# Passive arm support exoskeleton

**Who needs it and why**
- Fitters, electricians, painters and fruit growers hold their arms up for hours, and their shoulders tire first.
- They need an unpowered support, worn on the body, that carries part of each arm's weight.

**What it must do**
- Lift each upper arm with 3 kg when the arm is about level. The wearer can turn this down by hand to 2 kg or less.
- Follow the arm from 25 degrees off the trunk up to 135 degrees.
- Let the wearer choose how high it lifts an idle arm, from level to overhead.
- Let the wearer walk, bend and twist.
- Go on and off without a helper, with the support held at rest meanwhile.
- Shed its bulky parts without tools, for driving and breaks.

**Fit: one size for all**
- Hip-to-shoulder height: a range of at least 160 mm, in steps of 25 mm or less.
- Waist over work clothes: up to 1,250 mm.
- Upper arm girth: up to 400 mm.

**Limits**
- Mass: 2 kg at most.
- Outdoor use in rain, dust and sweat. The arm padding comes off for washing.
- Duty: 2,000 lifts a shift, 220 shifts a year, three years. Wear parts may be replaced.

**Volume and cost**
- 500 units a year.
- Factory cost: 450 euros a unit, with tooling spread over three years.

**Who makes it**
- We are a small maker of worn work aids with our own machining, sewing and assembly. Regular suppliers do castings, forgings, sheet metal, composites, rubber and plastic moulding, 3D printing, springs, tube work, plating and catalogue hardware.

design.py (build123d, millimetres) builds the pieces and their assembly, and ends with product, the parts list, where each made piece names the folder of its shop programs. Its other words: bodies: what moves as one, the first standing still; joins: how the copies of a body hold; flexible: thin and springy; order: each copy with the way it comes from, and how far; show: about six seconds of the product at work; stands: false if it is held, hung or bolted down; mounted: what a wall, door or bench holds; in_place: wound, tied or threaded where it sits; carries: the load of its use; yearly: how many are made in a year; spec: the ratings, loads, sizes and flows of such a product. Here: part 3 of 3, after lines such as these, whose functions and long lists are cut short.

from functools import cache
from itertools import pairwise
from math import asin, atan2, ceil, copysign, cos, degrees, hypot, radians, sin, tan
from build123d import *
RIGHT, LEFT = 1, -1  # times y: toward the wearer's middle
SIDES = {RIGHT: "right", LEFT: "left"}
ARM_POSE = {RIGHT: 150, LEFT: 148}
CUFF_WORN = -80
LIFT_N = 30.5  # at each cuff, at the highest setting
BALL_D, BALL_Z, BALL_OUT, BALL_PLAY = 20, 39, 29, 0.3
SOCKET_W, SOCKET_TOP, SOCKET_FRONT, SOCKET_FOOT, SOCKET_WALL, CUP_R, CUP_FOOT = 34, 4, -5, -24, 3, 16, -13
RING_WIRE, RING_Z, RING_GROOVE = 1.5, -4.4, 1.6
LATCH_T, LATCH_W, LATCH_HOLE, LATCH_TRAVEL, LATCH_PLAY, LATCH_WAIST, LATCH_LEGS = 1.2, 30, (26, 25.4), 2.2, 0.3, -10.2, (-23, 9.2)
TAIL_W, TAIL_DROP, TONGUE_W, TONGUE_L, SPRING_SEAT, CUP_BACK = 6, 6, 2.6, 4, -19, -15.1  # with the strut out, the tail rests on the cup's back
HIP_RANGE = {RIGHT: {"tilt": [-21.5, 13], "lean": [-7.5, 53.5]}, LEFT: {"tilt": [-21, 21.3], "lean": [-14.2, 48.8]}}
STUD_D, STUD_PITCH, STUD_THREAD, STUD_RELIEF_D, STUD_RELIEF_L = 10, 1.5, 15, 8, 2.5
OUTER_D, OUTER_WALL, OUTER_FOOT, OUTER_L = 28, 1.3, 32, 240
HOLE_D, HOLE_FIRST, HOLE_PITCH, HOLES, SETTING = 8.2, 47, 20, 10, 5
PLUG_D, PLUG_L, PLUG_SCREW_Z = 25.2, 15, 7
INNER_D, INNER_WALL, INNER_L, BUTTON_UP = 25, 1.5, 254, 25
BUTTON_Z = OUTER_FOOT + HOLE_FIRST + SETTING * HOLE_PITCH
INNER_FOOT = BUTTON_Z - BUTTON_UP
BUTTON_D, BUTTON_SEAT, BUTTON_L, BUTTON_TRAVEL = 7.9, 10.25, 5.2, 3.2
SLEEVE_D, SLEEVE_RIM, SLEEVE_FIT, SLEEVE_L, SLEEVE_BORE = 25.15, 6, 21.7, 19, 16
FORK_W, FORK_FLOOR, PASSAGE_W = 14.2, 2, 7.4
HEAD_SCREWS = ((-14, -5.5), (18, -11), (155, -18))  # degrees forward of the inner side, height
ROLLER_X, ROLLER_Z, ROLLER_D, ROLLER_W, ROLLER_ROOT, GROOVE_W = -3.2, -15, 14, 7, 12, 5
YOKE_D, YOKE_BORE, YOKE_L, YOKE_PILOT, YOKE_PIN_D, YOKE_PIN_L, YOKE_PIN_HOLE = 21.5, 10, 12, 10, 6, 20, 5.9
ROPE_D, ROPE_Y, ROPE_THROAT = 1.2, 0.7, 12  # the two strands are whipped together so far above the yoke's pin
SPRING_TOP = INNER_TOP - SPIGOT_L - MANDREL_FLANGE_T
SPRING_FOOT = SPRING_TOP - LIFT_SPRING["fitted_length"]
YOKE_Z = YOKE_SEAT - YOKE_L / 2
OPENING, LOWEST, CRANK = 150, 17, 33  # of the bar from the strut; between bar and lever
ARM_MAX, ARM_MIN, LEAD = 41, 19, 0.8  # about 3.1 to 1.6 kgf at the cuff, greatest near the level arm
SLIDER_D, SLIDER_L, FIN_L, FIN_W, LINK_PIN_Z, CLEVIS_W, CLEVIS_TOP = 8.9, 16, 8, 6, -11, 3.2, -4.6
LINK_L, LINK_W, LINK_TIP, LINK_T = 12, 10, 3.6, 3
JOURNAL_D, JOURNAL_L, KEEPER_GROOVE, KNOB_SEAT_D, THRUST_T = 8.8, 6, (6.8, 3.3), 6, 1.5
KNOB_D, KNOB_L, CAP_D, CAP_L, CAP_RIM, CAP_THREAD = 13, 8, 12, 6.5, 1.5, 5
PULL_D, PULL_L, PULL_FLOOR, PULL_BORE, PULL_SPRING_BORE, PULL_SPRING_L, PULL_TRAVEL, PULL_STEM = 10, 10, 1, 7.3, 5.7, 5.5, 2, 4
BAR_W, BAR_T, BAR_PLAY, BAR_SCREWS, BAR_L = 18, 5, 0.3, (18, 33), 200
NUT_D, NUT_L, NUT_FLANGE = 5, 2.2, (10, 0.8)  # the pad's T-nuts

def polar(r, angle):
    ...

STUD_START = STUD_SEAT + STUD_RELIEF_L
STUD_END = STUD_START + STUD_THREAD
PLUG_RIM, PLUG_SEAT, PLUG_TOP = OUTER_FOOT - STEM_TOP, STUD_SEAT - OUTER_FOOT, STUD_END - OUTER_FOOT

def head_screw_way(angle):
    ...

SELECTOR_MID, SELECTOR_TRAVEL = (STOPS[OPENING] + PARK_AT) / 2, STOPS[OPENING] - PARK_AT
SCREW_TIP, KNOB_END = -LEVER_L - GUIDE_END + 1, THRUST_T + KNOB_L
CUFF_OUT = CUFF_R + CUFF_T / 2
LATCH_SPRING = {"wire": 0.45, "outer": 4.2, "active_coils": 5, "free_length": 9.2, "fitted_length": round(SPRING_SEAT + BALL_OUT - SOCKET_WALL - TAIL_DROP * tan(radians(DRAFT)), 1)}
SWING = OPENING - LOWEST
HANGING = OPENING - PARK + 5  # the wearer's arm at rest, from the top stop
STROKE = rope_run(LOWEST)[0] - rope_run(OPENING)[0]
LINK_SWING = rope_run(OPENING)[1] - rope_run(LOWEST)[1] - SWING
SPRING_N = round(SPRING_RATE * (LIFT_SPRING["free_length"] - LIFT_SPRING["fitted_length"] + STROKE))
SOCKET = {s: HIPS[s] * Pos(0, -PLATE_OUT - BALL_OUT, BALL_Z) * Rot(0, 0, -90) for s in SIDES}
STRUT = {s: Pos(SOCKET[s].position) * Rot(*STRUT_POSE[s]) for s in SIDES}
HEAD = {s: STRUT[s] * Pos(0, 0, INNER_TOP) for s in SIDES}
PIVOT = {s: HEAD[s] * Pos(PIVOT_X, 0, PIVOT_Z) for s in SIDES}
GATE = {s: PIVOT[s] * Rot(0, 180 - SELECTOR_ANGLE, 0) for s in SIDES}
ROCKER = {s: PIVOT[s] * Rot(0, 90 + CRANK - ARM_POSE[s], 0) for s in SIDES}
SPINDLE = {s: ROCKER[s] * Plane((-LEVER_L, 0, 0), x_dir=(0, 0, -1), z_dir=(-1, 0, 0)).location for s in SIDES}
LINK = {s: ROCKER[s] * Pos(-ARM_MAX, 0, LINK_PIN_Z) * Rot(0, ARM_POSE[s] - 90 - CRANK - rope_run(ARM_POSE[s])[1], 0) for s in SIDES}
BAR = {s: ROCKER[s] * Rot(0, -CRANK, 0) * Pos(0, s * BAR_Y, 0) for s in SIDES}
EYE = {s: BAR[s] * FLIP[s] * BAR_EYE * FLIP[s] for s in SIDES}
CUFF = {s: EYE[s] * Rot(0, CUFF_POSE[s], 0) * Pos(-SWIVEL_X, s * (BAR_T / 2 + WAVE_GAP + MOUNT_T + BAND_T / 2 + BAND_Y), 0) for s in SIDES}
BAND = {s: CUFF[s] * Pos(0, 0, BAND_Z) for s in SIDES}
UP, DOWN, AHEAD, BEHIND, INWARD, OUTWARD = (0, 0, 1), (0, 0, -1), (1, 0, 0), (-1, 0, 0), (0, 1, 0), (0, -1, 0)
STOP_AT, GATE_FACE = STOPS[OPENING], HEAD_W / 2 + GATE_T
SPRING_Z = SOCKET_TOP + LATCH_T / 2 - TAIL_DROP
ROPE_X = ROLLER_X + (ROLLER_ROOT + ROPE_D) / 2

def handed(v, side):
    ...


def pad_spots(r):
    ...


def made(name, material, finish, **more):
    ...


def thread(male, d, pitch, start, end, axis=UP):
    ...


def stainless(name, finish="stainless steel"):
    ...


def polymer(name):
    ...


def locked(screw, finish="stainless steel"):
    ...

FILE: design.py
def one_side(s):
    """Bodies, joins, joints and assembly steps of one side."""
    hand, number = SIDES[s], 1 if s == RIGHT else 2
    one = lambda name: f"{name} {hand}-1" if name in ("Hip wing", "Wing binding", "Waist strap", "Inner tube", "Head", "Rocker", "Cuff mount") else f"{name}-{number}"
    ones = lambda *names: [one(name) for name in names]
    two = lambda name: [f"{name}-{2 * number - 1}", f"{name}-{2 * number}"]
    own = lambda name: f"{hand} {name}"
    at = lambda frames, *p: list((frames[s] * Pos(handed(p or (0, 0, 0), s))).position)
    way = lambda frames, v: list(Vector(at(frames, *v)) - frames[s].position)
    put = lambda copies, frames, v, travel=40: {"put": [one(copies)] if isinstance(copies, str) else copies, "from": way(frames, v), "travel": travel}
    group = lambda name, first, *steps: {"group": own(name), "steps": [{"put": [one(first)] if isinstance(first, str) else first}, *steps]}
    built = lambda name: ["@" + own(name)]
    across = (0, s, 0)  # to the wearer's left on both sides: a positive angle lowers the arm

    def joint(name, kind, on, moves, frames, point, axis, **more):
        return {"name": own(name), "type": kind, "on": on if on == "belt" else own(on), "moves": own(moves), "at": at(frames, *point), "axis": way(frames, axis), **more}

    stem = STRUT[s].z_axis.direction
    upright = {"at": at(STRUT), "axis": list(Vector(UP).cross(stem).normalized()), "angle": stem.get_angle(Vector(UP))}  # the race slides down the stem, then swings upright on the ball
    swing = [ARM_POSE[s] - OPENING, ARM_POSE[s] - LOWEST]
    low, high = OUTER_FOOT + PLUG_L + SLEEVE_RIM - INNER_FOOT, (HOLES - 1 - SETTING) * HOLE_PITCH
    return {
        "bodies": {
            own("latch"): ones("Socket latch"),
            own("outer strut"): ones("Ball stud", "End plug", "Outer tube", "Plug screw"),
            own("inner strut"): ones("Inner tube", "Guide sleeve", "Sleeve screw", "Button spring", "Spring guide", "Lift spring", "Head", "Spigot screw", "Guide roller", "Roller axle", "Pivot pin", "Pivot screw", "Selector gate", "Gate screw") + two("Head screw"),  # the roller turns on its axle
            own("button"): ones("Lock button"),
            own("yoke"): ones("Cord yoke", "Yoke pin", "Preload washer"),
            own("stop pin"): ones("Stop pin", "Selector screw", "Selector spring"),
            own("selector knob"): ones("Selector knob"),
            own("arm"): ones("Rocker", "Keeper screw", "Arm bar", "Swivel pin", "Swivel washer", "Swivel inner ring", "Swivel cap", "Swivel screw") + two("Pivot bush") + two("Bar screw"),
            own("lead screw"): ones("Lead screw", "Thrust washer", "Force knob", "Set screw", "Knob nut"),
            own("slider"): ones("Slider", "Link pin"),
            own("link"): ones("Pull link", "Link bush"),
            own("cuff"): ones("Cuff band", "Swivel outer ring", "Wave washer", "Cuff mount", "Band screw", "Cuff cover", "Cuff stiffener", "Cuff foam", "Cuff lining", "Cuff binding", "Catch body", "Catch tongue", "Arm strap", "Tail loop", "Pull tab", "Tab collar", "Tab screw")
            + two("Pad nut") + two("Pad screw"),
        },
        "joins": [  # "tie": the webbing is threaded round the buckle's bar, or sewn in a loop round it
            *[[copy, one("Hip wing"), "sew"] for copy in ones("Waist strap", "Wing binding")], [one("Waist strap"), "Ladder lock-1", "tie"], [*ones("Strap keeper", "Waist strap"), "sew"],
            [one("Waist strap"), "Buckle body-1" if s == RIGHT else "Buckle tongue-1", "tie"], *[[copy, one("Backing plate"), "press"] for copy in two("Belt spacer")],
            [*ones("Yoke pin", "Cord yoke"), "press"], [*ones("Preload washer", "Cord yoke"), "press"], [*ones("Button spring", "Inner tube"), "clamp"],  # the band spreads itself in the bore
            [*ones("Roller axle", "Head"), "press"], [*ones("Link pin", "Slider"), "press"], [*ones("Link bush", "Pull link"), "press"], [*ones("Swivel outer ring", "Cuff mount"), "press"],
            *[[copy, one("Rocker"), "press"] for copy in two("Pivot bush")], *[[copy, one("Cuff stiffener"), "press"] for copy in two("Pad nut")],
            *[[copy, one("Cuff binding"), "sew"] for copy in ones("Cuff cover", "Cuff stiffener", "Cuff lining")], [*ones("Cuff foam", "Cuff lining"), "glue"],
            *[[one("Arm strap"), copy, "tie"] for copy in ones("Catch body", "Catch tongue")], *[[copy, one("Cuff cover"), "sew"] for copy in ones("Arm strap", "Tail loop")],
        ],
        "joints": [
            joint("release", "slide", "belt", "latch", SOCKET, (0, 0, SOCKET_TOP), BEHIND, range=[0, LATCH_TRAVEL]),
            # The ball is free: worn, the arm guides the strut; unworn, the strut falls to its stop. The left strut tilts fully inward once the right cuff is lowered
            joint("hip", "ball", "belt", "outer strut", STRUT, (), UP, range=HIP_RANGE[s] | {"turn": [-180, 180]}, slack=True, **({"after": {"right shoulder": 120}} if s == LEFT else {})),
            joint("height", "slide", "outer strut", "inner strut", STRUT, (0, 0, BUTTON_Z), UP, range=[low, high], after={own("lock"): BUTTON_TRAVEL}, holds_by=ones("Lock button", "Outer tube"), comes_out=True),
            joint("lock", "slide", "inner strut", "button", STRUT, (-INNER_D / 2, 0, BUTTON_Z), AHEAD, range=[0, BUTTON_TRAVEL]),
            joint("shoulder", "hinge", "inner strut", "arm", PIVOT, (), across, range=swing, holds_by="hand"),  # the wearer's arm draws it down, and the spring lifts it to its stop
            joint("cord stretch", "slide", "inner strut", "yoke", STRUT, (0, 0, YOKE_Z), UP, range=[a * STROKE / SWING for a in swing]),  # the yoke's stroke, which compresses the lift spring
            joint("force knob", "hinge", "arm", "lead screw", SPINDLE, (), UP, range=[0, (ARM_MAX - ARM_MIN) / LEAD * 360]),
            joint("force setting", "slide", "arm", "slider", ROCKER, (-ARM_MAX, 0, 0), AHEAD, range=[0, ARM_MAX - ARM_MIN]),
            joint("link swing", "hinge", "slider", "link", LINK, (), across, range=[a * LINK_SWING / SWING for a in swing[::-1]]),
            joint("upper limit", "slide", "inner strut", "stop pin", GATE, (STOP_AT, -FORK_W / 2, 0), BEHIND, range=[0, SELECTOR_TRAVEL],
                  after={own("shoulder"): HANGING, own("selector pull"): PULL_TRAVEL}, holds_by=ones("Selector knob", "Selector gate")),
            joint("selector pull", "slide", "stop pin", "selector knob", GATE, (STOP_AT, -GATE_FACE, 0), OUTWARD, range=[0, PULL_TRAVEL]),
            joint("cuff swivel", "hinge", "arm", "cuff", EYE, (), across, holds_by=ones("Wave washer", "Arm bar")),  # only a drag: the cuff is meant to follow the arm
        ],
        "stops": [
            {"joint": own("shoulder"), "at": swing[0], "between": ones("Rocker", "Stop pin")},
            {"joint": own("shoulder"), "at": swing[1], "between": ones("Rocker", "Head")},
            {"joint": own("hip.lean"), "at": HIP_RANGE[s]["lean"][1], "between": ones("Ball stud", "Ball race")},
            {"joint": own("hip.tilt"), "at": HIP_RANGE[s]["tilt"][s == LEFT], "between": ones("Ball stud", "Ball race")},
            {"joint": own("selector pull"), "at": PULL_TRAVEL, "between": ones("Selector knob", "Selector screw")},
            {"joint": own("release"), "at": 0, "between": ones("Socket latch", "Ball race")},
            {"joint": own("release"), "at": LATCH_TRAVEL, "between": ones("Socket latch", "Hip socket")},
        ],
        "couples": [  # the rope's two ratios change with angle and setting; these are their means at the highest setting
            {"follows": own("force setting"), "drive": own("force knob"), "ratio": LEAD / 360, "between": ones("Slider", "Lead screw")},
            {"follows": own("cord stretch"), "drive": own("shoulder"), "ratio": STROKE / SWING, "cable": True},
            {"follows": own("link swing"), "drive": own("cord stretch"), "ratio": LINK_SWING / STROKE, "cable": True},
        ],
        "bends": [ones("Button spring", "Lock button")],
        "springs": [
            {"copy": one("Lift spring"), "from": [own("inner strut"), at(STRUT, 0, 0, SPRING_TOP)], "to": [own("yoke"), at(STRUT, 0, 0, SPRING_FOOT)]},
            {"copy": one("Latch spring"), "from": ["belt", at(SOCKET, SPRING_SEAT - LATCH_SPRING["fitted_length"], 0, SPRING_Z)], "to": [own("latch"), at(SOCKET, SPRING_SEAT, 0, SPRING_Z)]},
            {"copy": one("Selector spring"), "from": [own("stop pin"), at(GATE, STOP_AT, -GATE_FACE - PULL_FLOOR - PULL_SPRING_L, 0)], "to": [own("selector knob"), at(GATE, STOP_AT, -GATE_FACE - PULL_FLOOR, 0)]},
        ],
        # No supply rail, motor or sensor. The only line is an endless HMPE strop, wound to length on a jig without a splice and pre-stretched.
        # It is laid round the link's rim and the yoke's pin and whipped at both throats; these are its two strands. It may be 1.5 short or long.
        "cables": [{"d": ROPE_D, "finish": "light grey fabric", "through": [
            [own("link"), at(LINK, LINK_L + LINK_TIP / 2, y * ROPE_Y, 0), way(LINK, AHEAD)],
            [own("inner strut"), at(HEAD, ROPE_X, y * ROPE_Y, ROLLER_Z), way(HEAD, DOWN)],
            [own("yoke"), at(STRUT, 0, y * ROPE_Y, YOKE_Z + ROPE_THROAT), way(STRUT, DOWN)],
            [own("yoke"), at(STRUT, 0, y * (YOKE_PIN_D + ROPE_D) / 2, YOKE_Z), way(STRUT, DOWN)]]} for y in (-1, 1)],
        "loads": [{"on": one("Spring guide"), "newtons": SPRING_N, "way": way(STRUT, UP), "at": at(STRUT, 0, 0, SPRING_TOP)}, {"joint": own("shoulder"), "newton_metres": LIFT_N * BAR_L / 1000}],
        "work": [{"drive": own("force knob"), "by": "finger", "out": own("force setting"), "travel": ARM_MAX - ARM_MIN}],
        "tools": [{"on": one("Cuff band"), "at": at(BAND, -CUFF_OUT, 0, 0), "payload_kg": 3}],  # the share of the arm's weight that it lifts with the arm level, not a tool load
        "wing": [
            group("backing", "Backing plate", put(two("Belt spacer"), SOCKET, BEHIND)),
            group("wing", "Hip wing", put("Wing binding", SOCKET, DOWN), put(built("backing"), SOCKET, BEHIND, 10)), put(built("wing"), SOCKET, AHEAD),
        ],
        "order": [
            group("latch", "Socket latch", put("Latch spring", SOCKET, BEHIND, 12)),
            group("socket", "Hip socket", put(built("latch"), SOCKET, UP), put("Socket cover", SOCKET, UP), put([f"Cover screw-{4 * number - k}" for k in range(4)], SOCKET, UP)),
            put("Hip plate", SOCKET, AHEAD), put(built("socket"), SOCKET, AHEAD), put(two("Cup washer"), SOCKET, AHEAD), put(two("Socket screw"), SOCKET, AHEAD),
            group("link", "Pull link", put("Link bush", ROCKER, OUTWARD)),
            group("slider", "Slider", put(built("link"), ROCKER, DOWN), put("Link pin", ROCKER, OUTWARD)),
            group("arm", "Rocker", put(two("Pivot bush")[:1], ROCKER, INWARD), put(two("Pivot bush")[1:], ROCKER, OUTWARD), put(built("slider"), SPINDLE, UP), put("Lead screw", SPINDLE, UP, 50),
                  put("Keeper screw", ROCKER, OUTWARD), put("Thrust washer", SPINDLE, UP), put("Force knob", SPINDLE, UP), put("Knob nut", SPINDLE, UP), put("Set screw", SPINDLE, AHEAD),
                  put("Arm bar", BAR, INWARD), put(two("Bar screw"), BAR, INWARD)),
            group("head", "Head", put("Guide roller", HEAD, BEHIND), put("Roller axle", HEAD, OUTWARD), put("Stop pin", HEAD, OUTWARD),
                  put("Selector gate", HEAD, OUTWARD), put("Gate screw", HEAD, OUTWARD), put("Selector knob", HEAD, OUTWARD), put("Selector spring", HEAD, OUTWARD), put("Selector screw", HEAD, OUTWARD),
                  put(built("arm"), HEAD, UP, 70), put("Pivot pin", HEAD, INWARD), put("Pivot screw", HEAD, OUTWARD)),
            group("yoke", "Cord yoke", put("Preload washer", STRUT, UP)),
            group("spring", "Spring guide", put("Lift spring", STRUT, DOWN, 120), put(built("yoke"), STRUT, DOWN), put("Yoke pin", STRUT, AHEAD)),
            group("ball", "Ball stud", put("Ball race", STRUT, UP, 60) | {"turn": upright}, put("Ball ring", SOCKET, DOWN)),
            group("outer strut", "Outer tube", put("End plug", STRUT, DOWN), put("Plug screw", STRUT, AHEAD), put(built("ball"), STRUT, DOWN)),
            group("mount", "Cuff mount", put(ones("Swivel outer ring", "Swivel inner ring"), EYE, INWARD), put("Swivel pin", EYE, INWARD)),
            # The pad is sewn and bound flat, with its strap, before it meets any metal but its two nuts; two screws from outside take it off for washing
            group("shell", "Cuff stiffener", *[put([copy], CUFF, -Vector(v)) for copy, (_, v) in zip(two("Pad nut"), pad_spots(1))]),
            group("pad", "Cuff cover", put(built("shell"), CUFF, AHEAD, 70), put("Cuff foam", CUFF, UP, 170), put("Cuff lining", CUFF, UP, 170), {"put": ones("Cuff binding"), "in_place": "wound"},  # folded over the edge and sewn
                  put(ones("Catch body", "Catch tongue"), CUFF, UP), {"put": ones("Arm strap"), "in_place": "threaded"}, put("Tail loop", CUFF, BEHIND)),
            group("cuff", "Cuff band", put(built("mount"), CUFF, OUTWARD), put("Band screw", CUFF, INWARD), put("Pull tab", CUFF, INWARD), put("Tab collar", CUFF, INWARD), put("Tab screw", CUFF, INWARD),
                  put(built("pad"), CUFF, (*polar(1, 30), 0), 70), *[put([copy], CUFF, v) for copy, (_, v) in zip(two("Pad screw"), pad_spots(1))]),
            # A jig holds the spring short while the rope is pinned in the yoke. The rope then keeps the set preloaded under the head, and it leads the head into the tube
            group("strut", "Inner tube", {"put": ones("Button spring", "Lock button"), "path": [way(STRUT, (BUTTON_L, 0, 0)), way(STRUT, (0, 0, -50))]}, put(built("spring"), STRUT, UP, 270), put(built("head"), STRUT, UP),
                  *[put([copy], HEAD, tuple(head_screw_way(angle))) for copy, (angle, _) in zip(two("Head screw") + ones("Spigot screw"), HEAD_SCREWS)],
                  put("Guide sleeve", STRUT, DOWN), put("Sleeve screw", STRUT, AHEAD),
                  put(built("outer strut"), STRUT, DOWN, 140) | {"aside": {one("Lock button"): way(STRUT, (BUTTON_TRAVEL, 0, 0))}},
                  put("Swivel washer", EYE, INWARD), put("Wave washer", EYE, INWARD), put(built("cuff"), EYE, INWARD), put("Swivel cap", EYE, OUTWARD), put("Swivel screw", EYE, OUTWARD)),
            put(built("strut"), SOCKET, UP, 60) | {"aside": {one("Socket latch"): way(SOCKET, (-LATCH_TRAVEL, 0, 0))}},
        ],
    }


def both(key):
    return [entry for side in HALVES for entry in side[key]]


def pose(seconds, joints):
    pairs = {name: value if isinstance(value, tuple) else (value, value) for name, value in joints.items()}
    return {"move": {f"{hand} {name}": values[k] for k, hand in enumerate(SIDES.values()) for name, values in pairs.items()}, "seconds": seconds}


SHOW = [
    pose(0.6, {"hip.lean": 14, "lock": BUTTON_TRAVEL}),
    pose(0.5, {"height": 2 * HOLE_PITCH}),
    pose(1, {"lock": 0, "shoulder": HANGING, "cuff swivel": CUFF_WORN}),
    pose(0.1, {"selector pull": PULL_TRAVEL}),
    pose(0.2, {"upper limit": SELECTOR_TRAVEL}),
    pose(0.2, {"selector pull": 0}),
    pose(0.2, {"selector pull": PULL_TRAVEL}),
    pose(0.2, {"upper limit": 0}),
    pose(0.1, {"selector pull": 0}),
    pose(0.9, {"shoulder": 55, "hip.turn": (-20, 25), "hip.tilt": (-5, 3)}),
    pose(0.9, {"shoulder": (0, 45), "hip.turn": (15, -5), "hip.tilt": 0, "hip.lean": 8}),
    pose(0.7, {"shoulder": (45, 0)}),
    pose(0.7, {"shoulder": 0, "cuff swivel": 0, "hip.turn": 0, "hip.lean": 0}),
]

HALVES = [one_side(s) for s in SIDES]
AL, SOFT_AL, SHEET, STAINLESS, ACETAL = "aluminium 6061-T6", "aluminium 6061-T4", "aluminium 5052-H32", "stainless steel 303", "acetal (POM)"
STRONG_AL, TEMPERED, SPRING = "aluminium 7075-T6", "alloy steel 42CrMo4", "stainless spring steel 301"
BLACK_NICKEL, GREY_AL = "#3a3a3e black nickel", "#3c3c40 anodised"
BLACK_AL, BLUE_AL, CLOTH, LINING = "#2a2a2c anodised", "#3a40b0 anodised", "#2b2b2d fabric", "#5650b4 fabric"
SNAP_BUTTON = {"bought": "C-spring snap button clip, 8 mm head, for 22 mm bore", "material": "spring steel", "finish": "nickel"}
WAIST_BUCKLE = {"bought": "dual-adjust side-release buckle for 38 mm webbing", "material": ACETAL, "finish": "black plastic"}
ARM_CATCH = {"bought": "single-adjust side-release buckle for 20 mm webbing", "material": ACETAL, "finish": "black plastic"}
SWIVEL_BEARING = {"bought": "double-row angular contact ball bearing 3800-2RS, 10 x 19 x 7", "material": "bearing steel 100Cr6", "finish": "steel"}
KEEPER = {"bought": "elastic keeper loop for 38 mm webbing", "material": "fabric", "finish": CLOTH}
TAPE = {"bought": "polyester binding tape 25 mm, by the metre", "material": "fabric", "finish": CLOTH}

product = {
    "name": "Passive arm support exoskeleton",
    "yearly": 500,
    "pieces": {
        **made("Belt cover", "fabric", CLOTH), **made("Belt lining", "fabric", LINING), **made("Belt overlay", "fabric", CLOTH),
        **made("Belt foam", "foam", "dark grey foam"), **made("Belt stiffener", "PP", "black plastic", flexible=True),
        **made("Waist strap right", "fabric", CLOTH), **made("Waist strap left", "fabric", CLOTH), **made("Hip wing right", "fabric", CLOTH), **made("Hip wing left", "fabric", CLOTH),
        **made("Hip plate", SHEET, GREY_AL), **made("Backing plate", SHEET, BLACK_AL),
        **made("Hip socket", "PA6-GF30", "black plastic"), **made("Socket cover", AL, BLACK_AL), **made("Ball race", TEMPERED, BLACK_NICKEL),
        **made("Socket latch", "stainless steel 304", "blackened steel"), **made("Latch spring", SPRING, "stainless steel"),
        # The ball stud and the knob nut are screwed home with thread lock
        **made("Ball stud", TEMPERED, BLACK_NICKEL, threads=[thread(True, STUD_D, STUD_PITCH, STUD_START, STUD_END)]), **made("End plug", AL, BLACK_AL, threads=[thread(False, STUD_D, STUD_PITCH, PLUG_SEAT, PLUG_TOP)]),
        **made("Outer tube", AL, BLACK_AL),
        **made("Inner tube right", AL, BLACK_AL), **made("Inner tube left", AL, BLACK_AL), **made("Guide sleeve", ACETAL, "black plastic"),
        **made("Lift spring", "spring steel", "zinc steel"), **made("Spring guide", ACETAL, "white plastic"),
        **made("Cord yoke", ACETAL, "white plastic"), **made("Preload washer", ACETAL, "white plastic"), **made("Guide roller", ACETAL, "black plastic"),
        **made("Head right", STRONG_AL, BLACK_AL), **made("Head left", STRONG_AL, BLACK_AL), **made("Pivot pin", TEMPERED, BLACK_NICKEL),
        **made("Selector gate", "stainless steel 304", "blackened steel"), **made("Stop pin", TEMPERED, "nickel"),
        **made("Selector knob", AL, BLUE_AL), **made("Selector spring", SPRING, "stainless steel"),
        **made("Rocker right", STRONG_AL, BLACK_AL), **made("Rocker left", STRONG_AL, BLACK_AL), **made("Pull link", STAINLESS, "stainless steel"),
        **made("Slider", "brass C360", "brass", threads=[thread(False, 5, LEAD, -FIN_L / 2, SLIDER_L - FIN_L / 2, AHEAD)]),
        **made("Lead screw", STAINLESS, "stainless steel", threads=[thread(True, 5, LEAD, SCREW_TIP, -JOURNAL_L - 1.5), thread(True, 4, 0.7, KNOB_END, KNOB_END + CAP_THREAD)]),
        **made("Force knob", AL, BLACK_AL), **made("Knob nut", AL, BLUE_AL, threads=[thread(False, 4, 0.7, 0, CAP_L)]),
        **made("Arm bar", AL, BLACK_AL), **made("Swivel pin", STAINLESS, "stainless steel"), **made("Cuff mount right", AL, BLACK_AL), **made("Cuff mount left", AL, BLACK_AL),
        **made("Cuff band", STRONG_AL, GREY_AL), **made("Cuff stiffener", "PP", "black plastic", flexible=True),
        **made("Cuff cover", "fabric", CLOTH), **made("Cuff foam", "foam", "dark grey foam"), **made("Cuff lining", "fabric", LINING),
        **made("Arm strap", "fabric", CLOTH), **made("Pull tab", "fabric", CLOTH), **made("Tab collar", STAINLESS, "blackened steel"),
        "Belt binding": TAPE, "Wing binding right": TAPE, "Wing binding left": TAPE, "Cuff binding": TAPE, "Buckle body": WAIST_BUCKLE, "Buckle tongue": WAIST_BUCKLE, "Catch body": ARM_CATCH, "Catch tongue": ARM_CATCH,
        "Ladder lock": {"bought": "ladder lock buckle for 38 mm webbing", "material": ACETAL, "finish": "#565a66 plastic"},
        "Strap keeper": KEEPER, "Tail loop": KEEPER | {"bought": "woven elastic tape 10 mm, by the metre"}, "Belt loop": KEEPER | {"bought": "sew-on elastic belt loop for 38 mm webbing"},
        "Button spring": SNAP_BUTTON | {"flexible": True}, "Lock button": SNAP_BUTTON,
        "Pivot bush": polymer("flanged polymer plain bush 6 x 8 x 5, flange 12 x 1"), "Thrust washer": polymer("PTFE-filled polymer thrust washer 6.2 x 12 x 1.5"),
        "Swivel inner ring": SWIVEL_BEARING | {"grams": 3}, "Swivel outer ring": SWIVEL_BEARING | {"grams": 5},
        "Swivel washer": stainless("bearing spacer ring 10 x 13 x 2"), "Swivel cap": stainless("large washer M5, 15 x 1.2 (ISO 7093)", "blackened steel"),
        "Link bush": {"bought": "PTFE-lined wrapped bronze plain bush 4 x 5.5 x 3 (ISO 3547)", "material": "phosphor bronze", "finish": "bronze"},
        "Link pin": {"bought": "hardened and ground dowel pin ISO 8734 C1, 4 m6 x 6", "material": "stainless steel 420", "finish": "stainless steel"},
        "Ball ring": {"bought": f"round wire snap ring DIN 73130, {BALL_D} x {RING_WIRE}", "material": SPRING, "finish": "stainless steel", "flexible": True},
        "Belt spacer": stainless("STANDOFF M4x4"),
        "Cup washer": {"bought": "finishing cup washer M4, 13 mm", "material": "stainless steel 304", "finish": "nickel"},
        "Pad nut": stainless("low pronged T-nut M3, flange 10") | {"threads": [thread(False, 3, 0.5, 0, -NUT_L - NUT_FLANGE[1])]}, "Pad screw": locked("ISO7380 M3x5"),
        "Socket screw": locked("ISO7380 M4x10"),
        "Cover screw": stainless("countersunk tapping screw ISO 7050 ST2.9 x 13", "blackened steel") | {"threads": [thread(True, 2.9, -1.1, -1.3, -13)]},
        "Plug screw": locked("ISO7380 M3x6"), "Head screw": locked("ISO7380 M3x6"), "Spigot screw": locked("ISO7380 M3x6", "blackened steel"), "Gate screw": locked("ISO7380 M3x6"),
        "Pivot screw": locked("ISO7380 M4x8", "blackened steel"), "Swivel screw": locked("ISO7380 M5x12", "blackened steel"), "Band screw": locked("ISO7380 M4x10", "blackened steel"),
        "Selector screw": locked("socket shoulder screw 4 x 8, M3 x 4, head 7 x 3,") | {"threads": [thread(True, 3, 0.5, 0, -4)]}, "Keeper screw": locked("ISO7380 M3x12"), "Tab screw": locked("ISO7380 M4x12", "blackened steel"),
        "Bar screw": locked("ISO10642 M4x12"), "Set screw": locked("ISO4026 M3x3", "blackened steel"),
        "Sleeve screw": locked("ISO4026 M3x3"), "Roller axle": stainless("ISO2338 3x16"), "Yoke pin": stainless(f"ISO2338 {YOKE_PIN_D}x{YOKE_PIN_L}"),
        "Wave washer": {"bought": "light wave spring washer 13.4 x 18 x 0.2, 1.4 high, 20 N at 0.5 mm", "material": "stainless spring steel 301", "finish": "stainless steel", "flexible": True},
    },
    "bodies": {"belt": ["Belt cover-1"], **HALVES[0]["bodies"], **HALVES[1]["bodies"]},
    "joins": [*[[f"Belt {layer}-1", "Belt binding-1", "sew"] for layer in ("cover", "stiffener", "lining")], ["Belt foam-1", "Belt lining-1", "glue"], ["Belt overlay-1", "Belt cover-1", "sew"],
              ["Belt loop-1", "Belt overlay-1", "sew"], *both("joins")],
    **{key: both(key) for key in ("joints", "stops", "couples", "bends", "springs", "cables", "tools")},
    "order": [  # soft layers are laid on each other flat and sewn, not slid in
        {"put": ["Belt stiffener-1"]},
        *[{"put": [f"Belt {layer}-1"], "from": UP, "travel": 80} for layer in ("cover", "overlay", "foam")],
        {"put": ["Belt lining-1"], "from": UP, "travel": 80}, {"put": ["Belt binding-1"], "in_place": "wound"},  # folded over the edge and sewn
        {"put": ["Belt loop-1"], "from": BEHIND, "travel": 30}, *both("wing"),
        {"put": ["Ladder lock-1"], "from": BEHIND, "travel": 30}, {"put": ["Buckle body-1", "Buckle tongue-1"], "from": AHEAD, "travel": 30},
        *[{"put": [f"Waist strap {hand}-1"], "in_place": "threaded"} for hand in SIDES.values()], {"put": ["Strap keeper-1", "Strap keeper-2"], "in_place": "threaded"},
        *both("order"),
    ],
    "show": SHOW,
    "carries": [{"on": [f"Cuff band-{k}"], "newtons": LIFT_N} for k in (1, 2)],  # borne with the cuff turned under the arm, so that the load passes through the swivel
    "spec": {"grams": 1600, "use": "outdoor", "loads": both("loads"), "work": both("work")},
    "stands": False,
    "mounted": ["Belt lining-1"],  # strapped to the wearer's hips
}
